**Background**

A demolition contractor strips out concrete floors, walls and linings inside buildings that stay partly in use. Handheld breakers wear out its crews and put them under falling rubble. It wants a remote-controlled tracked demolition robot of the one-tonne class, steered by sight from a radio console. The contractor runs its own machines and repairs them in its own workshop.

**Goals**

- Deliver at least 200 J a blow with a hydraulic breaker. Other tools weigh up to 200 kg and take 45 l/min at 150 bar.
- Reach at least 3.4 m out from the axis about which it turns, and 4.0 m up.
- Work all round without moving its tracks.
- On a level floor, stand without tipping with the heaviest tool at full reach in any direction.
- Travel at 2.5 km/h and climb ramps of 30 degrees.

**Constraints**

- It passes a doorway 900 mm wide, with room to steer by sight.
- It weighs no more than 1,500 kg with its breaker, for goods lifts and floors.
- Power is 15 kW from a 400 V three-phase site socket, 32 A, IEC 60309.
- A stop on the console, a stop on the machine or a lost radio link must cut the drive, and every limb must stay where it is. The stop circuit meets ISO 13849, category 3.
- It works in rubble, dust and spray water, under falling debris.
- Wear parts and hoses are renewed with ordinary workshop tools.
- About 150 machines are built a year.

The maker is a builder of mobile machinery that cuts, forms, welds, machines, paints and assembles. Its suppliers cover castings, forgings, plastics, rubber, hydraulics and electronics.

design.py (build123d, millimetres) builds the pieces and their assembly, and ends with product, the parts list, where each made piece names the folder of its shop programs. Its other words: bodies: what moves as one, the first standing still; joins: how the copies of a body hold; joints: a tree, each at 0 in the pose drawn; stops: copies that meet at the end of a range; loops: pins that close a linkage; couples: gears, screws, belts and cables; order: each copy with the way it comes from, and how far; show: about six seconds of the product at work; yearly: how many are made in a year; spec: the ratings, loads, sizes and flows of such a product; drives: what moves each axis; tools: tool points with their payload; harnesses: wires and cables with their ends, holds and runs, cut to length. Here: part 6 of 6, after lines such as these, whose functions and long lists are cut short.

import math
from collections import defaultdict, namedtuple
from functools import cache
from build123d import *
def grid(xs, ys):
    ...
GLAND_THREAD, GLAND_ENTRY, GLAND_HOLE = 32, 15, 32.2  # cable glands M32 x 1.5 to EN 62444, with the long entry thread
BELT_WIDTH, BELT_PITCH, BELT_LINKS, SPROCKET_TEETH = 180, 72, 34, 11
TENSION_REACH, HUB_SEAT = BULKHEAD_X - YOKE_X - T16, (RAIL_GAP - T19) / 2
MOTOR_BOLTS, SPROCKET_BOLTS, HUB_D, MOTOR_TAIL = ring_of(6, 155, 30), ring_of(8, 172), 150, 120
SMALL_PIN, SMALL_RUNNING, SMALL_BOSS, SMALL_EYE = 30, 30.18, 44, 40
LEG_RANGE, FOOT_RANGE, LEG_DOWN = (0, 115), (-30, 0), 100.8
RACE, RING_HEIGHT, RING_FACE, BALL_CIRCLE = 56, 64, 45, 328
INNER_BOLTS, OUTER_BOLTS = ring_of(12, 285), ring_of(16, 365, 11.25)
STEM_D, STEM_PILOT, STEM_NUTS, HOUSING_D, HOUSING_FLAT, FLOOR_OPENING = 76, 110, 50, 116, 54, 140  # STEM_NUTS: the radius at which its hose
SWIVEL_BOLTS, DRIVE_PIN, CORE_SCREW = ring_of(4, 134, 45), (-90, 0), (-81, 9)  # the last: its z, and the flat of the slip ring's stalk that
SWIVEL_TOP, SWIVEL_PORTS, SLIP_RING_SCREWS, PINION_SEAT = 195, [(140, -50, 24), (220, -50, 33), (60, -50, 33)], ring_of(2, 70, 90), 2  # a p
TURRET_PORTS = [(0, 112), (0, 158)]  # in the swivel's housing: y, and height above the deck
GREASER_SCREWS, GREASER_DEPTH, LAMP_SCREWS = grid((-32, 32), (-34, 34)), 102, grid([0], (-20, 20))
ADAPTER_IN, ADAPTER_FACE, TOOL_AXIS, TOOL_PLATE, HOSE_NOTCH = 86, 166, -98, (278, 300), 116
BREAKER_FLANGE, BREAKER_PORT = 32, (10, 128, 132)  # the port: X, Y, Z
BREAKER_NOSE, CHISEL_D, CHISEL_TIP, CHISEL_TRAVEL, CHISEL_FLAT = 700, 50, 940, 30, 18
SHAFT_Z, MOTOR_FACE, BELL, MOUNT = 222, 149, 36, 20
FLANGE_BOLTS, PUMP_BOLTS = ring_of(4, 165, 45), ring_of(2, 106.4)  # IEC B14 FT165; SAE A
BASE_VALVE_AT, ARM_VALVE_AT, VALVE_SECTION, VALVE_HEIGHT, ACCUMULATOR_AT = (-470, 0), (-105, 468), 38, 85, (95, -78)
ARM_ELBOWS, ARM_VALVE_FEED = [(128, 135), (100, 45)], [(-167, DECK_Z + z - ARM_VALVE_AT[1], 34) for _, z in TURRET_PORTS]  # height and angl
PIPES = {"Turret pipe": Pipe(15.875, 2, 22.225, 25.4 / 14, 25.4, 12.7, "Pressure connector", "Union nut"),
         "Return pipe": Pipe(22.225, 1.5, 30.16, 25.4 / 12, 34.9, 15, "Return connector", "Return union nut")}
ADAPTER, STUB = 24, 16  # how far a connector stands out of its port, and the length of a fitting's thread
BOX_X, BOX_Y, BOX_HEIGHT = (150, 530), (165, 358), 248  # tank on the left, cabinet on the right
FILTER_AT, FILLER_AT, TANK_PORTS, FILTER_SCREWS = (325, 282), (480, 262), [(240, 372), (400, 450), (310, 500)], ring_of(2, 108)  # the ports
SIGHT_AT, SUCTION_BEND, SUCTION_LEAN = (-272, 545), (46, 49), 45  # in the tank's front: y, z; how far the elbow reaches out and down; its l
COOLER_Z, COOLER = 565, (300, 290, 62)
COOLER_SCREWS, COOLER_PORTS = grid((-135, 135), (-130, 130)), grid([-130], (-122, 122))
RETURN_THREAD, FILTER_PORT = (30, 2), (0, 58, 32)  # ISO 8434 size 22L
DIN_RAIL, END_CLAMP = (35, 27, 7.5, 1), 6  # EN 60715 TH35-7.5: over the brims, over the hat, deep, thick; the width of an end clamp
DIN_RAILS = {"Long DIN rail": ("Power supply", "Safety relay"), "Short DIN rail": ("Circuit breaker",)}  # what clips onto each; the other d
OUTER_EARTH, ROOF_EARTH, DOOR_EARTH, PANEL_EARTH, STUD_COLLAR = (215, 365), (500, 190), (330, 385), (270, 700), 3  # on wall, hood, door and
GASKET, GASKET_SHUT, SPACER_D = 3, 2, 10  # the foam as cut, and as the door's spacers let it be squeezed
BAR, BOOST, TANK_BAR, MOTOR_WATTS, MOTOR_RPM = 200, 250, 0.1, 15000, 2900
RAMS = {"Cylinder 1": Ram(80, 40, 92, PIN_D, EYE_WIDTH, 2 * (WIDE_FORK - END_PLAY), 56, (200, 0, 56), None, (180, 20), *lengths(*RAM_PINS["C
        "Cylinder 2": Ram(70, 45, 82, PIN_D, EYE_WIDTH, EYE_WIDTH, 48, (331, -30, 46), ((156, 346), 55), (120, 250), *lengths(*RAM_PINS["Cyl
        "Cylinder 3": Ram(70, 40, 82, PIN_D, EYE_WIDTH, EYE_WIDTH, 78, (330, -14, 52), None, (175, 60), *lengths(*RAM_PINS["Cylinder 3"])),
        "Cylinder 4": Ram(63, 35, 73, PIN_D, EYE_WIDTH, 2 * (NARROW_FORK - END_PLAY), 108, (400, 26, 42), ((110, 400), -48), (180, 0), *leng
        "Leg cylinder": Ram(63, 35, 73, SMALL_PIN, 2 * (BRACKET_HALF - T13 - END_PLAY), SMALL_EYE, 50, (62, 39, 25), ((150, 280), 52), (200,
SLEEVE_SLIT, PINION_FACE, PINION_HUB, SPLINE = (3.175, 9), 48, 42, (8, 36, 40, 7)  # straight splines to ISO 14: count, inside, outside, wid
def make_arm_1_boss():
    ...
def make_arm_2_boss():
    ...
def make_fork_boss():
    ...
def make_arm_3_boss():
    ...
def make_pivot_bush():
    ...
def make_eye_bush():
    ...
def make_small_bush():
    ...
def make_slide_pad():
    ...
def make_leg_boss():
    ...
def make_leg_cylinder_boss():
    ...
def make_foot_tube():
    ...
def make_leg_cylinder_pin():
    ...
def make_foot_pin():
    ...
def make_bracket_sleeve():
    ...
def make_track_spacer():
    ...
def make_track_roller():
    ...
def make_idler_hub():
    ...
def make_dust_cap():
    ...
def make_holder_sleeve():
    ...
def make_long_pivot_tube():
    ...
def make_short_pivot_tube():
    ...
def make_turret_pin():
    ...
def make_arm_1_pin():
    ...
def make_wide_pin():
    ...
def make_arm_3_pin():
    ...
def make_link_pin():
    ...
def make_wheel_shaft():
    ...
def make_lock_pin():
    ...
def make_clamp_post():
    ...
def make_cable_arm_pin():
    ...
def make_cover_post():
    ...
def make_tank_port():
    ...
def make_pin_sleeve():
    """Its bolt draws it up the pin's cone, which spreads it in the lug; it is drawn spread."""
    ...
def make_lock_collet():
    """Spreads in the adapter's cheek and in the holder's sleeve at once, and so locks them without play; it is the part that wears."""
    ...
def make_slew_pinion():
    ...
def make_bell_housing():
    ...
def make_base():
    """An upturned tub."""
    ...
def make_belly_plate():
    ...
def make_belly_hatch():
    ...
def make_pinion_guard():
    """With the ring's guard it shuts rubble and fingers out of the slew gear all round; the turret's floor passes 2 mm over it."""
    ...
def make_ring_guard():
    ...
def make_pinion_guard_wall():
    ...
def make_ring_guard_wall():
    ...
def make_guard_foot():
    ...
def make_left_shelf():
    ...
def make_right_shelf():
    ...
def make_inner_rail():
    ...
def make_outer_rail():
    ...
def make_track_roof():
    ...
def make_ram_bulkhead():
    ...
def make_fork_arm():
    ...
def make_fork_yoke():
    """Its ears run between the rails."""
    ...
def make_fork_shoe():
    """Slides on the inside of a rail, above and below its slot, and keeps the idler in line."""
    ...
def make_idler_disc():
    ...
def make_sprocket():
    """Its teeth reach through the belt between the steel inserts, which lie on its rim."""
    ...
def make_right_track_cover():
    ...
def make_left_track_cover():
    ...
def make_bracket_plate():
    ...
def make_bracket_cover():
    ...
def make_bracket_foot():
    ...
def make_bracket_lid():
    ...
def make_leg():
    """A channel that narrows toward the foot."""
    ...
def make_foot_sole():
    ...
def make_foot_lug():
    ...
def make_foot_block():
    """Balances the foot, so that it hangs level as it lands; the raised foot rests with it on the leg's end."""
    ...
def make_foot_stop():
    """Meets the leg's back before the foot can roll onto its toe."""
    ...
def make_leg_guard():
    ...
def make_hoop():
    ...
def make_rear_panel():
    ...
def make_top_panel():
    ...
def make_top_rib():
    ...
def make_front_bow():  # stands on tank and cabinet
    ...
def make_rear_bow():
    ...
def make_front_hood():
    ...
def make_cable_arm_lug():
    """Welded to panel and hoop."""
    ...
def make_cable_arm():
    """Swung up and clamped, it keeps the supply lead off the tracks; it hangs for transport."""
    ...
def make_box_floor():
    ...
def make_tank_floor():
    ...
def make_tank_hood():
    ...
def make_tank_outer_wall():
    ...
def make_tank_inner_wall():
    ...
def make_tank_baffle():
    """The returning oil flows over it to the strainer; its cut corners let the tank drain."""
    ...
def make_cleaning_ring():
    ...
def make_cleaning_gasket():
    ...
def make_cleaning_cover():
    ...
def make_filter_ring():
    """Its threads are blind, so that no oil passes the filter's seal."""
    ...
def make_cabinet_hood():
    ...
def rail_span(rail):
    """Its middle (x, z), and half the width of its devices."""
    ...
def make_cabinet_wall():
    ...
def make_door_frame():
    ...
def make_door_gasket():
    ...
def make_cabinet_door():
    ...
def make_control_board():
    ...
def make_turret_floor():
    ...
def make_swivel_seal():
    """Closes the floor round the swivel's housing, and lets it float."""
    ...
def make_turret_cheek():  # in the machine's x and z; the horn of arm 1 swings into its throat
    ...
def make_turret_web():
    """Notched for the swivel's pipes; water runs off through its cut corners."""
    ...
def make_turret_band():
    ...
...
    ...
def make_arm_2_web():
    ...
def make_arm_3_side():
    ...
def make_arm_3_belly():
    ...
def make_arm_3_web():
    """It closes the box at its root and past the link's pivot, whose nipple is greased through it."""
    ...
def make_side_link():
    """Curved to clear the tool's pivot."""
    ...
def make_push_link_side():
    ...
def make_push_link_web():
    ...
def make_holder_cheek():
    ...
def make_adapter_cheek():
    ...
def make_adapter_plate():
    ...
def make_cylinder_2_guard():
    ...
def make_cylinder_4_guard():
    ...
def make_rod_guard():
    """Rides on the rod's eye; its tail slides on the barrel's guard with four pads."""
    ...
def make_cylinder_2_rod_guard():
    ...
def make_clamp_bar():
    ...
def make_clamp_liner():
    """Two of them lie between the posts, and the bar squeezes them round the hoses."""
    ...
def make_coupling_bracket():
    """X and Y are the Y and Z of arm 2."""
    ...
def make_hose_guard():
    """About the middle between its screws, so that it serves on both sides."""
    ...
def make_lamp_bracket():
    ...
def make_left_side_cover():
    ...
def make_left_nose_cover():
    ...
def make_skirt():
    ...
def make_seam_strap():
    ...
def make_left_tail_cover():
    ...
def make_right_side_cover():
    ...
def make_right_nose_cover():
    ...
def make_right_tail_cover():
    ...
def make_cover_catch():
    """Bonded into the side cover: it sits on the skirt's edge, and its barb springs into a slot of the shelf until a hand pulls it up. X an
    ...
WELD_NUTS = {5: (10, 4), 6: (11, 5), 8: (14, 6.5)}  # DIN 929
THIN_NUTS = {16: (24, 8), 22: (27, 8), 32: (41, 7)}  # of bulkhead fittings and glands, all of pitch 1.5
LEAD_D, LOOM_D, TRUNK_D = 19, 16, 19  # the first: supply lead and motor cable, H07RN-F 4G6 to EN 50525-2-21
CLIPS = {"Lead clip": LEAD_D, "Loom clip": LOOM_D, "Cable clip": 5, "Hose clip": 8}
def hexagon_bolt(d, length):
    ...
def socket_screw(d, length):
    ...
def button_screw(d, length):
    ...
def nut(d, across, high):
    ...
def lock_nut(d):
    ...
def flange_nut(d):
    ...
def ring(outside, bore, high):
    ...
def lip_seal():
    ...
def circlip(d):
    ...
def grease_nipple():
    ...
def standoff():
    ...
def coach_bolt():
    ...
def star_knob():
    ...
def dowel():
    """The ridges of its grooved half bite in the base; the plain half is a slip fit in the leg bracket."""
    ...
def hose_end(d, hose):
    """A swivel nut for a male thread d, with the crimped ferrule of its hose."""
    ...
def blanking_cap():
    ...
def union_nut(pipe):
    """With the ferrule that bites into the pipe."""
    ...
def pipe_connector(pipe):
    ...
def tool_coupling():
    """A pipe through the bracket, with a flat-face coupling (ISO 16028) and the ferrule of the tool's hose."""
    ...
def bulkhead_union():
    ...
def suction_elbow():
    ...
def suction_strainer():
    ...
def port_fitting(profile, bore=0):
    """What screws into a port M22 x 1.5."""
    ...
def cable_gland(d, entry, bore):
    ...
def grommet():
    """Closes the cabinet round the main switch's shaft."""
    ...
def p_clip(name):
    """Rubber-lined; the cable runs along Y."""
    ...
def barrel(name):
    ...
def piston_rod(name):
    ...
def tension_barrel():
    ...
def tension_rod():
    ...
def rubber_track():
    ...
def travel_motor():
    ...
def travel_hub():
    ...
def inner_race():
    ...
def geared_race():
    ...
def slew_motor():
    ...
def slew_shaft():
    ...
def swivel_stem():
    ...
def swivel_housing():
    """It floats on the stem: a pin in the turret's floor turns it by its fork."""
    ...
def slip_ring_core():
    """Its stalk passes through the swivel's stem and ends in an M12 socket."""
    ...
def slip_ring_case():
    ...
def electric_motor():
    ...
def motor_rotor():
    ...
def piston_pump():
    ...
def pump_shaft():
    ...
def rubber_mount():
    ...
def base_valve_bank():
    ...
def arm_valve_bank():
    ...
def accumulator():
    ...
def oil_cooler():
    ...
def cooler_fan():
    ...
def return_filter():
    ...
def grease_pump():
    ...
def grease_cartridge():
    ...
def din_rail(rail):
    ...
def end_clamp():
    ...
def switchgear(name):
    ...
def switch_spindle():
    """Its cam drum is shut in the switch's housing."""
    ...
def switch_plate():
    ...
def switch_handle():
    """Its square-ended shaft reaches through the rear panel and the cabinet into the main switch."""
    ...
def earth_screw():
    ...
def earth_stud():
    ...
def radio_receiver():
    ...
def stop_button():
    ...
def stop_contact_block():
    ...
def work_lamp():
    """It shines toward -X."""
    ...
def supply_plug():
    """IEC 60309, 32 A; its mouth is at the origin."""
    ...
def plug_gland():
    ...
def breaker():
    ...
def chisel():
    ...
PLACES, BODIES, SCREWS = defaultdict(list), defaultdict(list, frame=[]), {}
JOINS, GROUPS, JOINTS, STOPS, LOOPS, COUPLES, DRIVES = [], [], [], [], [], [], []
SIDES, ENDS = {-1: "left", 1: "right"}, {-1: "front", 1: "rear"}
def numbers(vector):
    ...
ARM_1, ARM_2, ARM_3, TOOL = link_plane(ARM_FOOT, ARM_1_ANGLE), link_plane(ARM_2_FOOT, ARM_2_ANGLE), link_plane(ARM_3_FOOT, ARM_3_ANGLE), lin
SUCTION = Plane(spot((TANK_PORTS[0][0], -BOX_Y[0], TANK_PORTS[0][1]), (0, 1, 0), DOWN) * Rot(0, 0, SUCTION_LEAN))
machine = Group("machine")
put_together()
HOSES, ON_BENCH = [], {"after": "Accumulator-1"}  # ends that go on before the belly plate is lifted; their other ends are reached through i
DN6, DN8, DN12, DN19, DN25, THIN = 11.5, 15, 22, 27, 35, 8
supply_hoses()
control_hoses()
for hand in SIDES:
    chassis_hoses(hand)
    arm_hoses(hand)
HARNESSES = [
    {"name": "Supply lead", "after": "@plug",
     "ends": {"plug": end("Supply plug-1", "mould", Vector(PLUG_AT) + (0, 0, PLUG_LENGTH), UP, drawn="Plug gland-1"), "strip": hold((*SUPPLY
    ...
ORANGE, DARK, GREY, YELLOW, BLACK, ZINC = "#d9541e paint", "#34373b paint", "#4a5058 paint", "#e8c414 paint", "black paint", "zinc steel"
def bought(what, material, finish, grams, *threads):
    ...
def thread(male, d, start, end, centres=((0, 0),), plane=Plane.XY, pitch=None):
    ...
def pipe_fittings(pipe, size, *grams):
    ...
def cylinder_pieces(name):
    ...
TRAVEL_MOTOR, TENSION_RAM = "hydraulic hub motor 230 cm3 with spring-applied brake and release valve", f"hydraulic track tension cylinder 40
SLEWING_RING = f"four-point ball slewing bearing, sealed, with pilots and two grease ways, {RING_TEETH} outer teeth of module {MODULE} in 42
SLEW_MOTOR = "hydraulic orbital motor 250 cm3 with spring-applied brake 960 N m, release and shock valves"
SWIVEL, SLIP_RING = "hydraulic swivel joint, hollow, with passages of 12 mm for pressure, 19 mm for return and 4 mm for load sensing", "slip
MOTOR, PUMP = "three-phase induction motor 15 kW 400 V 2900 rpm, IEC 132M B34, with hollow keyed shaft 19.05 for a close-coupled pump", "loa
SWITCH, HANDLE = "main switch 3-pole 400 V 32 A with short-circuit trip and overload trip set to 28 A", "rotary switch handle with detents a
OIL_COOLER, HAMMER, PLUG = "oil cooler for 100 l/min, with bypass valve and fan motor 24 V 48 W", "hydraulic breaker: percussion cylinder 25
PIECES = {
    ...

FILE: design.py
    "Tool coupling": bought("bulkhead pipe M22x1.5 with flat-face coupling ISO 16028 DN12", "steel", ZINC, 1100, thread(True, 22, 0, -34)),
    "Bulkhead union": bought("bulkhead union M16x1.5, ISO 8434", "steel", ZINC, 90, thread(True, 16, 0, -32, pitch=1.5), thread(True, 16, 10, 28, pitch=1.5)),
    **{name: piece for ram in RAMS for name, piece in cylinder_pieces(ram).items()},
    "Tension barrel": bought(TENSION_RAM, "steel", BLACK, 1500, thread(False, 12, 0, 20)),
    "Tension rod": bought(TENSION_RAM, "steel", "chrome", 460, thread(False, 12, TENSION_REACH, TENSION_REACH - 22)),
    "Rubber track": bought(f"toothed rubber track belt {BELT_WIDTH} x {BELT_PITCH} x {BELT_LINKS}, endless, with steel cord and inserts", "rubber", "black rubber", 24000),
    "Travel motor": bought(TRAVEL_MOTOR, "cast iron", BLACK, 10000, thread(False, 10, 0, 12, MOTOR_BOLTS)),
    "Travel motor hub": bought(TRAVEL_MOTOR, "cast iron", "#8b8d92 paint", 9000, thread(False, 10, HUB_SEAT, HUB_SEAT - 12, SPROCKET_BOLTS)),
    "Slewing ring inner race": bought(SLEWING_RING, "steel", "steel", 14700),
    "Slewing ring geared race": bought(SLEWING_RING, "steel", "steel", 20300, thread(False, 12, RING_HEIGHT, RING_HEIGHT - 24, OUTER_BOLTS)),
    "Slew motor": bought(SLEW_MOTOR, "cast iron", BLACK, 9000),
    "Slew motor shaft": bought(SLEW_MOTOR, "steel", "steel", 1070),
    "Swivel stem": bought(SWIVEL, "steel", "steel", 10500, thread(False, 10, 0, 16, SWIVEL_BOLTS), thread(False, 6, STEM_D / 2, 10, [(0, CORE_SCREW[0])], Plane.XZ)),
    "Swivel housing": bought(SWIVEL, "cast iron", BLACK, 6500, thread(False, 5, SWIVEL_TOP, SWIVEL_TOP - 10, SLIP_RING_SCREWS),
                             *(thread(False, pipe.thread, HOUSING_FLAT, HOUSING_FLAT - pipe.stud - 0.5, [port], Plane.YZ, pipe.pitch) for pipe, port in zip(PIPES.values(), TURRET_PORTS))),
    "Port adapter": bought("male stud coupling M22x1.5 with 24 degree cone, with its seal", "steel", ZINC, 85, thread(True, 22, 0, -12), thread(True, 22, 8, ADAPTER)),
    **pipe_fittings(PIPES["Turret pipe"], "5/8 in tube, 7/8-14 UNF", 90, 60),
    **pipe_fittings(PIPES["Return pipe"], "7/8 in tube, 1 3/16-12 UN", 160, 110),
    "Slip ring core": bought(SLIP_RING, "brass", "brass", 250),
    "Slip ring case": bought(SLIP_RING, "aluminium", "aluminium", 350),
    "Electric motor": bought(MOTOR, "aluminium", GREY, 50000, thread(False, 10, 0, 18, FLANGE_BOLTS)),
    "Motor rotor": bought(MOTOR, "steel", "steel", 20000),
    "Pump": bought(PUMP, "cast iron", BLACK, 9500),
    "Pump shaft": bought(PUMP, "steel", "steel", 500),
    "Rubber mount": bought("rubber buffer mount 30 x 20 M8, two studs 20 mm", "rubber CR", "black rubber", 50, thread(True, 8, MOUNT, MOUNT + 20), thread(True, 8, 0, -20)),
    "Base valve bank": bought("proportional valve bank, load-sensing, with main relief, 7 sections, pilot coils 24 V 0.35 A, and track tension block with reducing valve 48 bar, solenoid valve, check valve, relief valve 230 bar and hand release",
                              "cast iron", BLACK, 17500, thread(False, 18, VALVE_HEIGHT, VALVE_HEIGHT - 14, [ACCUMULATOR_AT])),
    "Arm valve bank": bought("proportional valve bank, load-sensing, tool's pressure limit adjustable from 150 to 180 bar, 6 sections, pilot coils 24 V 0.35 A", "cast iron", BLACK, 13500,
                             *(thread(True, pipe.thread, x + STUB, x, [port], Plane.YZ, pipe.pitch) for pipe, (x, *port) in zip(PIPES.values(), ARM_VALVE_FEED))),
    "Accumulator": bought("diaphragm accumulator 0.075 l, 250 bar, precharged to 110 bar", "steel", BLACK, 700, thread(True, 18, 0, -12)),
    "Oil cooler": bought(OIL_COOLER, "aluminium", BLACK, 6000, thread(False, 8, 0, 15, COOLER_SCREWS), thread(True, RETURN_THREAD[0], COOLER[2], COOLER[2] + STUB, COOLER_PORTS, pitch=RETURN_THREAD[1])),
    "Cooler fan": bought(OIL_COOLER, "PA6", "black plastic", 220),
    "Return filter": bought("tank-top return filter 10 micron, 110 l/min, with bypass valve and its seal", "aluminium", "aluminium", 1800,
                            thread(True, RETURN_THREAD[0], STUB - FILTER_PORT[1], -FILTER_PORT[1], [FILTER_PORT[::2]], Plane.XZ, RETURN_THREAD[1])),
    "Suction elbow": bought("weld-in bulkhead elbow 28L, M36x2 at both ends, ISO 8434", "steel", DARK, 380, thread(True, 36, -4, -22, pitch=2),
                            thread(True, 36, SUCTION_BEND[1] - 16, SUCTION_BEND[1], [(0, SUCTION_BEND[0])], Plane.YZ, 2)),
    "Suction strainer": bought("suction strainer 125 micron, 60 l/min, M36x2", "stainless steel", "stainless steel", 190, thread(False, 36, 0, 16, pitch=2)),
    "Drain plug": bought("magnetic drain plug M22x1.5, with its seal", "steel", ZINC, 70, thread(True, 22, 0, -12)),
    "Oil sensor": bought("oil level and temperature sensor 24 V, M22x1.5, M12 plug, with its seal", "stainless steel", "stainless steel", 110, thread(True, 22, 0, -12)),
    "Sight glass": bought("oil sight glass M22x1.5, with its seal", "aluminium", "aluminium", 25, thread(True, 22, 0, -12)),
    "Breather cap": bought("filler breather cap M22x1.5, with its seal", "PA6", "black plastic", 50, thread(True, 22, 0, -12)),
    "Grease pump": bought("grease pump 24 V 0.4 A for screw-in cartridges", "aluminium", BLACK, 1900, thread(False, 30, 45, 25, [(-5, 72)], Plane.XZ)),
    "Grease cartridge": bought("cartridge of chisel paste 400 g", "PP", "#7f8fb0 plastic", 450, thread(True, 30, 0, -18)),
    "Main switch": bought(SWITCH, "PA6", "light grey plastic", 450),
    "Switch spindle": bought(SWITCH, "PA6", "black plastic", 5),
    "Switch plate": bought(HANDLE, "PA6", "yellow plastic", 18),
    "Switch handle": bought(HANDLE, "PA6", "red plastic", 35),
    "Earth stud": bought("weld-on earth stud M6 with collar", "steel", "steel", 5, thread(True, 6, STUD_COLLAR, STUD_COLLAR + 9)),
    "Earth screw": bought("earth screw M6 x 12 with captive toothed lock washer", "steel", ZINC, 6, thread(True, 6, 0, -11.2)),
    "Contactor": bought("contactor 3-pole 400 V 32 A with mirror contact, coil 24 V 0.2 A", "PA6", "light grey plastic", 480),
    "Safety relay": bought("safety relay 24 V 0.1 A, two channels, monitored start, 3 contacts 6 A, ISO 13849 category 3, clips onto DIN rail", "PA6", "yellow plastic", 190),
    "Soft starter": bought("soft starter 400 V 32 A 15 kW, self-starting, with phase-order relay", "PA6", "dark grey plastic", 600),
    "Circuit breaker": bought("circuit breaker 2-pole 400 V 4 A, clips onto DIN rail", "PA6", "white plastic", 220),
    "Power supply": bought("power supply 400 V to 24 V 10 A, clips onto DIN rail", "aluminium", "aluminium", 1060),
    **{rail: bought(f"DIN rail EN 60715 TH35-7.5, {2 * (rail_span(rail)[1] + END_CLAMP + 2):.0f} long", "steel", ZINC, round(0.66 * (rail_span(rail)[1] + END_CLAMP + 2))) for rail in DIN_RAILS},
    "End clamp": bought("end clamp, clips onto DIN rail", "PA6", "grey plastic", 6),
    "Radio receiver": bought("Bluetooth safety radio receiver, CAN, with two stop contacts and a start contact, 24 V 0.1 A", "PA6", "black plastic", 280),
    "Stop button": bought("emergency stop button 22 mm, 40 mm head, twist release", "PA6", "red plastic", 35, thread(True, 22, 0, -18)),
    "Stop contact block": bought("contact block 2 NC with ring nut M22x1.5", "PA6", "black plastic", 35, thread(False, 22, 0, 17)),
    "Work lamp": bought("LED work lamp 24 V 10 W", "aluminium", BLACK, 450, thread(False, 8, 0, 12, LAMP_SCREWS)),
    "Cable gland": bought("cable gland M32 x 1.5 with long thread, cable 11 to 21 mm, nylon, IP68", "PA6", "black plastic", 32, thread(True, GLAND_THREAD, 0, -GLAND_ENTRY)),
    "Loom gland": bought("cable gland M32 x 1.5 with long thread and multi-hole insert, nylon, IP65", "PA6", "black plastic", 32, thread(True, GLAND_THREAD, 0, -GLAND_ENTRY)),
    "Door spacer": bought("spacer sleeve 5.3 x 10 x 2", "steel", ZINC, 1),
    **{f"{name} locknut": bought("locknut M32 x 1.5, nylon", "PA6", "black plastic", 5.5, thread(False, GLAND_THREAD, 0, THIN_NUTS[GLAND_THREAD][1])) for name in ("Cable gland", "Loom gland")},
    "Grommet": bought("rubber grommet for a 16 mm hole, 16 x 10, 3 mm panel", "rubber NBR", "black rubber", 3),
    **{name: bought(f"rubber-lined P-clip {round(d)} mm", "steel", ZINC, round(3 + 0.8 * d)) for name, d in CLIPS.items()},
    "Supply plug": bought(PLUG, "PA6", "#b8262c plastic", 230),
    "Plug gland": bought(PLUG, "PA6", "light grey plastic", 50),
    "Breaker": bought(HAMMER, "ductile iron", YELLOW, 118000, thread(True, 22, BREAKER_PORT[2] + 4, BREAKER_PORT[2] - 12, grid(BREAKER_PORT[:1], (-BREAKER_PORT[1], BREAKER_PORT[1])))),
    "Chisel": bought(HAMMER, "steel", "blackened steel", 6000),
}


def copies(name, piece):
    return [place * piece for place in PLACES[name]]


if __name__ == "__main__":
    assembly = Compound(children=[
        *copies("Base", make_base()),  # Base
        *copies("Belly plate", make_belly_plate()),  # Belly plate
        *copies("Belly hatch", make_belly_hatch()),  # Belly hatch
        *copies("Left shelf", make_left_shelf()),  # Left shelf
        *copies("Right shelf", make_right_shelf()),  # Right shelf
        *copies("Inner rail", make_inner_rail()),  # Inner rail
        *copies("Outer rail", make_outer_rail()),  # Outer rail
        *copies("Track roof", make_track_roof()),  # Track roof
        *copies("Ram bulkhead", make_ram_bulkhead()),  # Ram bulkhead
        *copies("Track spacer", make_track_spacer()),  # Track spacer
        *copies("Cover post", make_cover_post()),  # Cover post
        *copies("Fork arm", make_fork_arm()),  # Fork arm
        *copies("Fork yoke", make_fork_yoke()),  # Fork yoke
        *copies("Fork shoe", make_fork_shoe()),  # Fork shoe
        *copies("Idler hub", make_idler_hub()),  # Idler hub
        *copies("Idler disc", make_idler_disc()),  # Idler disc
        *copies("Bracket plate", make_bracket_plate()),  # Bracket plate
        *copies("Bracket cover", make_bracket_cover()),  # Bracket cover
        *copies("Bracket foot", make_bracket_foot()),  # Bracket foot
        *copies("Bracket lid", make_bracket_lid()),  # Bracket lid
        *copies("Bracket sleeve", make_bracket_sleeve()),  # Bracket sleeve
        *copies("Leg", make_leg()),  # Leg
        *copies("Leg boss", make_leg_boss()),  # Leg boss
        *copies("Leg cylinder boss", make_leg_cylinder_boss()),  # Leg cylinder boss
        *copies("Foot tube", make_foot_tube()),  # Foot tube
        *copies("Foot sole", make_foot_sole()),  # Foot sole
        *copies("Foot lug", make_foot_lug()),  # Foot lug
        *copies("Foot stop", make_foot_stop()),  # Foot stop
        *copies("Foot block", make_foot_block()),  # Foot block
        *copies("Turret floor", make_turret_floor()),  # Turret floor
        *copies("Turret cheek", make_turret_cheek()),  # Turret cheek
        *copies("Turret web", make_turret_web()),  # Turret web
        *copies("Roof post", make_roof_post()),  # Roof post
        *copies("Left roof", make_left_roof()),  # Left roof
        *copies("Right roof", make_right_roof()),  # Right roof
        *copies("Wing plate", make_wing_plate()),  # Wing plate
        *copies("Holder cheek", make_holder_cheek()),  # Holder cheek
        *copies("Holder sleeve", make_holder_sleeve()),  # Holder sleeve
        *copies("Clamp bar", make_clamp_bar()),  # Clamp bar
        *copies("Clamp liner", make_clamp_liner()),  # Clamp liner
        *copies("Lamp bracket", make_lamp_bracket()),  # Lamp bracket
        *copies("Leg guard", make_leg_guard()),  # Leg guard
        *copies("Pinion guard", make_pinion_guard()),  # Pinion guard

        *copies("Pinion guard wall", make_pinion_guard_wall()),  # Pinion guard wall
        *copies("Ring guard", make_ring_guard()),  # Ring guard
        *copies("Ring guard wall", make_ring_guard_wall()),  # Ring guard wall
        *copies("Guard foot", make_guard_foot()),  # Guard foot
        *copies("Hoop", make_hoop()),  # Hoop
        *copies("Rear panel", make_rear_panel()),  # Rear panel
        *copies("Front hood", make_front_hood()),  # Front hood
        *copies("Cable arm", make_cable_arm()),  # Cable arm
        *copies("Cable arm lug", make_cable_arm_lug()),  # Cable arm lug
        *copies("Turret band", make_turret_band()),  # Turret band
        *copies("Turret shroud", make_turret_shroud()),  # Turret shroud
        *copies("Left roof rail", make_left_roof_rail()),  # Left roof rail
        *copies("Right roof rail", make_right_roof_rail()),  # Right roof rail
        *copies("Box floor", make_box_floor()),  # Box floor
        *copies("Tank floor", make_tank_floor()),  # Tank floor
        *copies("Tank baffle", make_tank_baffle()),  # Tank baffle
        *copies("Cleaning ring", make_cleaning_ring()),  # Cleaning ring
        *copies("Cleaning gasket", make_cleaning_gasket()),  # Cleaning gasket
        *copies("Cleaning cover", make_cleaning_cover()),  # Cleaning cover
        *copies("Tank hood", make_tank_hood()),  # Tank hood
        *copies("Tank inner wall", make_tank_inner_wall()),  # Tank inner wall
        *copies("Tank outer wall", make_tank_outer_wall()),  # Tank outer wall
        *copies("Filter ring", make_filter_ring()),  # Filter ring
        *copies("Tank port", make_tank_port()),  # Tank port
        *copies("Cabinet hood", make_cabinet_hood()),  # Cabinet hood
        *copies("Cabinet wall", make_cabinet_wall()),  # Cabinet wall
        *copies("Door frame", make_door_frame()),  # Door frame
        *copies("Cabinet door", make_cabinet_door()),  # Cabinet door
        *copies("Left track cover", make_left_track_cover()),  # Left track cover
        *copies("Right track cover", make_right_track_cover()),  # Right track cover
        *copies("Top panel", make_top_panel()),  # Top panel
        *copies("Top rib", make_top_rib()),  # Top rib
        *copies("Front bow", make_front_bow()),  # Front bow
        *copies("Rear bow", make_rear_bow()),  # Rear bow
        *copies("Cylinder 2 guard", make_cylinder_2_guard()),  # Cylinder 2 guard
        *copies("Cylinder 4 guard", make_cylinder_4_guard()),  # Cylinder 4 guard
        *copies("Rod guard", make_rod_guard()),  # Rod guard
        *copies("Cylinder 2 rod guard", make_cylinder_2_rod_guard()),  # Cylinder 2 rod guard
        *copies("Hose guard", make_hose_guard()),  # Hose guard
        *copies("Adapter cheek", make_adapter_cheek()),  # Adapter cheek
        *copies("Adapter plate", make_adapter_plate()),  # Adapter plate
        *copies("Arm 1 side", make_arm_1_side()),  # Arm 1 side
        *copies("Arm 1 web", make_arm_1_web()),  # Arm 1 web
        *copies("Arm 1 bulkhead", make_arm_1_bulkhead()),  # Arm 1 bulkhead
        *copies("Arm 1 boss", make_arm_1_boss()),  # Arm 1 boss
        *copies("Arm 2 side", make_arm_2_side()),  # Arm 2 side
        *copies("Arm 2 back", make_arm_2_back()),  # Arm 2 back
        *copies("Arm 2 web", make_arm_2_web()),  # Arm 2 web
        *copies("Arm 2 boss", make_arm_2_boss()),  # Arm 2 boss
        *copies("Fork boss", make_fork_boss()),  # Fork boss
        *copies("Coupling bracket", make_coupling_bracket()),  # Coupling bracket
        *copies("Clamp post", make_clamp_post()),  # Clamp post
        *copies("Arm 3 side", make_arm_3_side()),  # Arm 3 side
        *copies("Arm 3 belly", make_arm_3_belly()),  # Arm 3 belly
        *copies("Arm 3 web", make_arm_3_web()),  # Arm 3 web
        *copies("Arm 3 boss", make_arm_3_boss()),  # Arm 3 boss
        *copies("Long pivot tube", make_long_pivot_tube()),  # Long pivot tube
        *copies("Short pivot tube", make_short_pivot_tube()),  # Short pivot tube
        *copies("Side link", make_side_link()),  # Side link
        *copies("Push link side", make_push_link_side()),  # Push link side
        *copies("Push link web", make_push_link_web()),  # Push link web
        *copies("Bracket tube", make_long_pivot_tube()),  # Bracket tube
        *copies("Turret pin", make_turret_pin()),  # Turret pin
        *copies("Arm 1 pin", make_arm_1_pin()),  # Arm 1 pin
        *copies("Wide pin", make_wide_pin()),  # Wide pin
        *copies("Arm 3 pin", make_arm_3_pin()),  # Arm 3 pin
        *copies("Link pin", make_link_pin()),  # Link pin
        *copies("Leg cylinder pin", make_leg_cylinder_pin()),  # Leg cylinder pin
        *copies("Foot pin", make_foot_pin()),  # Foot pin
        *copies("Lock pin", make_lock_pin()),  # Lock pin
        *copies("Pin sleeve", make_pin_sleeve()),  # Pin sleeve
        *copies("Lock collet", make_lock_collet()),  # Lock collet
        *copies("Track roller", make_track_roller()),  # Track roller
        *copies("Wheel shaft", make_wheel_shaft()),  # Wheel shaft
        *copies("Dust cap", make_dust_cap()),  # Dust cap
        *copies("Cable arm pin", make_cable_arm_pin()),  # Cable arm pin
        *copies("Turret pipe", make_turret_pipe()),  # Turret pipe
        *copies("Return pipe", make_return_pipe()),  # Return pipe
        *copies("Sprocket", make_sprocket()),  # Sprocket
        *copies("Slew pinion", make_slew_pinion()),  # Slew pinion
        *copies("Pivot bush", make_pivot_bush()),  # Pivot bush
        *copies("Eye bush", make_eye_bush()),  # Eye bush
        *copies("Small bush", make_small_bush()),  # Small bush
        *copies("Slide pad", make_slide_pad()),  # Slide pad
        *copies("Bell housing", make_bell_housing()),  # Bell housing
        *copies("Left side cover", make_left_side_cover()),  # Left side cover
        *copies("Right side cover", make_right_side_cover()),  # Right side cover
        *copies("Left nose cover", make_left_nose_cover()),  # Left nose cover
        *copies("Right nose cover", make_right_nose_cover()),  # Right nose cover
        *copies("Skirt", make_skirt()),  # Skirt
        *copies("Seam strap", make_seam_strap()),  # Seam strap
        *copies("Left tail cover", make_left_tail_cover()),  # Left tail cover
        *copies("Right tail cover", make_right_tail_cover()),  # Right tail cover
        *copies("Cover catch", make_cover_catch()),  # Cover catch
        *copies("Module lid", make_module_lid()),  # Module lid
        *copies("Module hood", make_module_hood()),  # Module hood
        *copies("Module wall", make_module_wall()),  # Module wall
        *copies("Module frame", make_module_frame()),  # Module frame
        *copies("Module gasket", make_module_gasket()),  # Module gasket
        *copies("Swivel seal", make_swivel_seal()),  # Swivel seal
        *copies("Door gasket", make_door_gasket()),  # Door gasket
        *copies("Control board", make_control_board()),  # Control board
        *copies("Cap screw M10x35", socket_screw(10, 35)),  # Cap screw M10x35
        *copies("Cap screw M5x12", socket_screw(5, 12)),  # Cap screw M5x12
        *copies("Cap screw M12x65", socket_screw(12, 65)),  # Cap screw M12x65
        *copies("Bolt M8x12", hexagon_bolt(8, 12)),  # Bolt M8x12
        *copies("Cap screw M10x30", socket_screw(10, 30)),  # Cap screw M10x30
        *copies("Bolt M8x20", hexagon_bolt(8, 20)),  # Bolt M8x20
        *copies("Bolt M8x30", hexagon_bolt(8, 30)),  # Bolt M8x30
        *copies("Bolt M12x30", hexagon_bolt(12, 30)),  # Bolt M12x30
        *copies("Bolt M12x35", hexagon_bolt(12, 35)),  # Bolt M12x35
        *copies("Bolt M10x25", hexagon_bolt(10, 25)),  # Bolt M10x25
        *copies("Bolt M10x30", hexagon_bolt(10, 30)),  # Bolt M10x30
        *copies("Bolt M12x55", hexagon_bolt(12, 55)),  # Bolt M12x55
        *copies("Button screw M8x16", button_screw(8, 16)),  # Button screw M8x16
        *copies("Bolt M8x16", hexagon_bolt(8, 16)),  # Bolt M8x16
        *copies("Cap screw M4x8", socket_screw(4, 8)),  # Cap screw M4x8
        *copies("Pan screw M3x6", button_screw(3, 6)),  # Pan screw M3x6
        *copies("Bolt M6x8", hexagon_bolt(6, 8)),  # Bolt M6x8
        *copies("Bolt M6x35", hexagon_bolt(6, 35)),  # Bolt M6x35
        *copies("Bolt M16x30", hexagon_bolt(16, 30)),  # Bolt M16x30
        *copies("Button screw M8x12", button_screw(8, 12)),  # Button screw M8x12
        *copies("Bolt M16x200", hexagon_bolt(16, 200)),  # Bolt M16x200
        *copies("Bolt M16x70", hexagon_bolt(16, 70)),  # Bolt M16x70
        *copies("Cap screw M6x110", socket_screw(6, 110)),  # Cap screw M6x110
        *copies("Button screw M6x12", button_screw(6, 12)),  # Button screw M6x12
        *copies("Button screw M8x20", button_screw(8, 20)),  # Button screw M8x20
        *copies("Cap screw M10x25", socket_screw(10, 25)),  # Cap screw M10x25
        *copies("Bolt M6x12", hexagon_bolt(6, 12)),  # Bolt M6x12
        *copies("Bolt M12x45", hexagon_bolt(12, 45)),  # Bolt M12x45
        *copies("Button screw M6x8", button_screw(6, 8)),  # Button screw M6x8
        *copies("Nut M8", lock_nut(8)),  # Nut M8
        *copies("Nut M16", lock_nut(16)),  # Nut M16
        *copies("Weld nut M5", nut(5, *WELD_NUTS[5])),  # Weld nut M5
        *copies("Weld nut M6", nut(6, *WELD_NUTS[6])),  # Weld nut M6
        *copies("Weld nut M8", nut(8, *WELD_NUTS[8])),  # Weld nut M8
        *copies("Flange nut M6", flange_nut(6)),  # Flange nut M6
        *copies("Flange nut M8", flange_nut(8)),  # Flange nut M8
        *copies("Bulkhead nut M16", nut(16, *THIN_NUTS[16])),  # Bulkhead nut M16
        *copies("Bulkhead nut M22", nut(22, *THIN_NUTS[22])),  # Bulkhead nut M22
        *copies("Hose end M16", hose_end(16, 15)),  # Hose end M16
        *copies("Hose end M22", hose_end(22, 22)),  # Hose end M22
        *copies("Hose end M30", hose_end(30, DN19)),  # Hose end M30
        *copies("Hose end M36", hose_end(36, DN25)),  # Hose end M36
        *copies("Large washer", ring(24, 8.4, 2)),  # Large washer
        *copies("Washer M10", ring(20, 10.5, 2)),  # Washer M10
        *copies("Washer M12", ring(24, 13, 2.5)),  # Washer M12
        *copies("Blanking cap", blanking_cap()),  # Blanking cap
        *copies("Union nut", union_nut(PIPES["Turret pipe"])),  # Union nut
        *copies("Return union nut", union_nut(PIPES["Return pipe"])),  # Return union nut
        *copies("Pressure connector", pipe_connector(PIPES["Turret pipe"])),  # Pressure connector
        *copies("Return connector", pipe_connector(PIPES["Return pipe"])),  # Return connector
        *copies("Bearing inner ring", ring(28.6, 20, 14)),  # Bearing inner ring
        *copies("Bearing outer ring", ring(47, 28.7, 14)),  # Bearing outer ring
        *copies("Circlip", circlip(SMALL_PIN)),  # Circlip
        *copies("Pinion circlip", circlip(SPLINE[2])),  # Pinion circlip
        *copies("Lip seal", lip_seal()),  # Lip seal
        *copies("Grease nipple", grease_nipple()),  # Grease nipple
        *copies("Standoff", standoff()),  # Standoff
        *copies("Dowel", dowel()),  # Dowel
        *copies("Coach bolt", coach_bolt()),  # Coach bolt
        *copies("Star knob", star_knob()),  # Star knob
        *copies("Tool coupling", tool_coupling()),  # Tool coupling
        *copies("Bulkhead union", bulkhead_union()),  # Bulkhead union
        *copies("Cylinder 1 barrel", barrel("Cylinder 1")),  # Cylinder 1 barrel
        *copies("Cylinder 1 rod", piston_rod("Cylinder 1")),  # Cylinder 1 rod
        *copies("Cylinder 2 barrel", barrel("Cylinder 2")),  # Cylinder 2 barrel
        *copies("Cylinder 2 rod", piston_rod("Cylinder 2")),  # Cylinder 2 rod
        *copies("Cylinder 3 barrel", barrel("Cylinder 3")),  # Cylinder 3 barrel
        *copies("Cylinder 3 rod", piston_rod("Cylinder 3")),  # Cylinder 3 rod
        *copies("Cylinder 4 barrel", barrel("Cylinder 4")),  # Cylinder 4 barrel
        *copies("Cylinder 4 rod", piston_rod("Cylinder 4")),  # Cylinder 4 rod
        *copies("Leg cylinder barrel", barrel("Leg cylinder")),  # Leg cylinder barrel
        *copies("Leg cylinder rod", piston_rod("Leg cylinder")),  # Leg cylinder rod
        *copies("Tension barrel", tension_barrel()),  # Tension barrel
        *copies("Tension rod", tension_rod()),  # Tension rod
        *copies("Rubber track", rubber_track()),  # Rubber track
        *copies("Travel motor", travel_motor()),  # Travel motor
        *copies("Travel motor hub", travel_hub()),  # Travel motor hub
        *copies("Slewing ring inner race", inner_race()),  # Slewing ring inner race
        *copies("Slewing ring geared race", geared_race()),  # Slewing ring geared race
        *copies("Slew motor", slew_motor()),  # Slew motor
        *copies("Slew motor shaft", slew_shaft()),  # Slew motor shaft
        *copies("Swivel stem", swivel_stem()),  # Swivel stem
        *copies("Swivel housing", swivel_housing()),  # Swivel housing
        *copies("Port adapter", port_fitting([(22, ADAPTER)], 12)),  # Port adapter
        *copies("Slip ring core", slip_ring_core()),  # Slip ring core
        *copies("Slip ring case", slip_ring_case()),  # Slip ring case
        *copies("Electric motor", electric_motor()),  # Electric motor
        *copies("Motor rotor", motor_rotor()),  # Motor rotor
        *copies("Pump", piston_pump()),  # Pump
        *copies("Pump shaft", pump_shaft()),  # Pump shaft
        *copies("Rubber mount", rubber_mount()),  # Rubber mount
        *copies("Base valve bank", base_valve_bank()),  # Base valve bank
        *copies("Arm valve bank", arm_valve_bank()),  # Arm valve bank
        *copies("Accumulator", accumulator()),  # Accumulator
        *copies("Oil cooler", oil_cooler()),  # Oil cooler
        *copies("Cooler fan", cooler_fan()),  # Cooler fan
        *copies("Return filter", return_filter()),  # Return filter
        *copies("Suction elbow", suction_elbow()),  # Suction elbow
        *copies("Suction strainer", suction_strainer()),  # Suction strainer
        *copies("Oil sensor", port_fitting([(20, 8), (20, 30), (12, 30), (12, 42)])),  # Oil sensor
        *copies("Sight glass", port_fitting([(18, 10)])),  # Sight glass
        *copies("Drain plug", port_fitting([(20, 9)])),  # Drain plug
        *copies("Breather cap", port_fitting([(48, 12), (48, 36), (40, 42)])),  # Breather cap
        *copies("Grease pump", grease_pump()),  # Grease pump
        *copies("Grease cartridge", grease_cartridge()),  # Grease cartridge
        *copies("Main switch", switchgear("Main switch")),  # Main switch
        *copies("Switch spindle", switch_spindle()),  # Switch spindle
        *copies("Switch plate", switch_plate()),  # Switch plate
        *copies("Switch handle", switch_handle()),  # Switch handle
        *copies("Earth stud", earth_stud()),  # Earth stud
        *copies("Earth screw", earth_screw()),  # Earth screw
        *copies("Contactor", switchgear("Contactor")),  # Contactor
        *copies("Safety relay", switchgear("Safety relay")),  # Safety relay
        *copies("Soft starter", switchgear("Soft starter")),  # Soft starter
        *copies("Circuit breaker", switchgear("Circuit breaker")),  # Circuit breaker
        *copies("Power supply", switchgear("Power supply")),  # Power supply
        *copies("Long DIN rail", din_rail("Long DIN rail")),  # Long DIN rail
        *copies("Short DIN rail", din_rail("Short DIN rail")),  # Short DIN rail
        *copies("End clamp", end_clamp()),  # End clamp
        *copies("Radio receiver", radio_receiver()),  # Radio receiver
        *copies("Stop button", stop_button()),  # Stop button
        *copies("Stop contact block", stop_contact_block()),  # Stop contact block
        *copies("Work lamp", work_lamp()),  # Work lamp
        *copies("Cable gland", cable_gland(GLAND_THREAD, GLAND_ENTRY, LEAD_D)),  # Cable gland
        *copies("Loom gland", cable_gland(GLAND_THREAD, GLAND_ENTRY, TRUNK_D)),  # Loom gland
        *copies("Door spacer", ring(SPACER_D, 5.3, GASKET_SHUT)),  # Door spacer
        *copies("Cable gland locknut", nut(GLAND_THREAD, *THIN_NUTS[GLAND_THREAD])),  # Cable gland locknut
        *copies("Loom gland locknut", nut(GLAND_THREAD, *THIN_NUTS[GLAND_THREAD])),  # Loom gland locknut
        *copies("Grommet", grommet()),  # Grommet
        *copies("Lead clip", p_clip("Lead clip")),  # Lead clip
        *copies("Loom clip", p_clip("Loom clip")),  # Loom clip
        *copies("Cable clip", p_clip("Cable clip")),  # Cable clip
        *copies("Hose clip", p_clip("Hose clip")),  # Hose clip
        *copies("Supply plug", supply_plug()),  # Supply plug
        *copies("Plug gland", plug_gland()),  # Plug gland
        *copies("Breaker", breaker()),  # Breaker
        *copies("Chisel", chisel()),  # Chisel
    ])

LEGS = [f"{end} {side} leg" for end in ENDS.values() for side in SIDES.values()]
product = {
    "name": "Tracked demolition robot with hydraulic breaker",
    "yearly": 150,
    "pieces": PIECES,
    "bodies": dict(BODIES),
    "joins": JOINS,
    "joints": JOINTS,
    "stops": STOPS,
    "loops": LOOPS,
    "couples": COUPLES,
    "drives": DRIVES,
    # The payload is the heaviest tool, in place of the breaker and not on top of it
    "tools": [{"on": "Holder cheek-1", "at": numbers(TOOL.from_local_coords((ADAPTER_FACE, TOOL_AXIS))), "payload_kg": 200}],
    # 400 V, 3 phases, 28 A, from the site's 32 A socket: plug, lead 4x6, main switch, two contactors in series, soft starter, cable 4x6, pump motor 15 kW.
    # 24 V, 10 A, from the power supply behind a 4 A breaker: to J1 of the cabinet's board (fuse 6.3 A), and with CAN from J4 (2 A) through the slip ring to J4 of the turret's board.
    # 24 V for all valve coils passes the safety relay: to J1, then fused at 3 A for the base's valves and at 2.5 A for the slip ring's fifth way.
    # Cabinet board: J2 the 14 pilot coils of tracks, legs and slew, each section fed through a shunt, and the tension valve's coil (24x0.25); J5 fan, 2 A, fused at 3 A; J6 safety relay and contactor coils, J3 receiver and J8 oil sensor, fused at 1 A.
    # Turret board: J2 the 12 pilot coils of the arm and the tool (18x0.25); J5 and J6 lamps; J7 grease pump.
    # Each of the safety relay's two channels runs through the stop button and a stop contact of the receiver, which opens on the console's stop or a lost link.
    # The relay then drops both contactors and the valves' supply; without oil the motors' brakes close and the cylinders' valves hold.
    # It closes again only on the console's start, and only if the mirror contacts show both contactors open.
    "harnesses": HARNESSES + HOSES,
    "order": GROUPS + machine.steps,
    "show": [{"move": {"pump": 720, "fan": 720, "left track": 240, "right track": 240}, "seconds": 0.8},
             {"move": {**{leg: LEG_DOWN for leg in LEGS}, **{f"{leg} foot": 90 - LEG_DOWN for leg in LEGS}, "arm 3": -45, "tool": -10}, "seconds": 1.5},
             {"move": {"slew": 35, "arm 1": 42, "arm 2": -15, "arm 3": -38, "tool": -36}, "seconds": 1.5},
             *({"move": {"chisel": -CHISEL_TRAVEL * (k % 2 == 0)}, "seconds": 0.15} for k in range(6)),
             {"move": {"slew": 0, "arm 1": 8, "arm 3": -45, "tool": -25}, "seconds": 1},
             {"move": {"slew": -35, "arm 2": -30, "tool": -68}, "seconds": 1}],
    "spec": {"grams": 985000 + 148000,  # the robot and its breaker
             "volts": 400, "watts": MOTOR_WATTS,
             "loads": [{"in": "Turret pipe-1", "bar": BOOST}, {"in": "Cleaning cover-1", "bar": TANK_BAR}],
             # Through the vented tank, from the port of the pump's case to the suction elbow; all oil under pressure is in bought units, hoses and pipes
             "flows": [{"of": "hydraulic oil", "bar": TANK_BAR, "bore": 10, "in": [TANK_PORTS[2][0], 34 - BOX_Y[0], TANK_PORTS[2][1]],
                        "out": numbers(SUCTION.from_local_coords((SUCTION_BEND[1] - 3, 0, SUCTION_BEND[0])))}]},
}
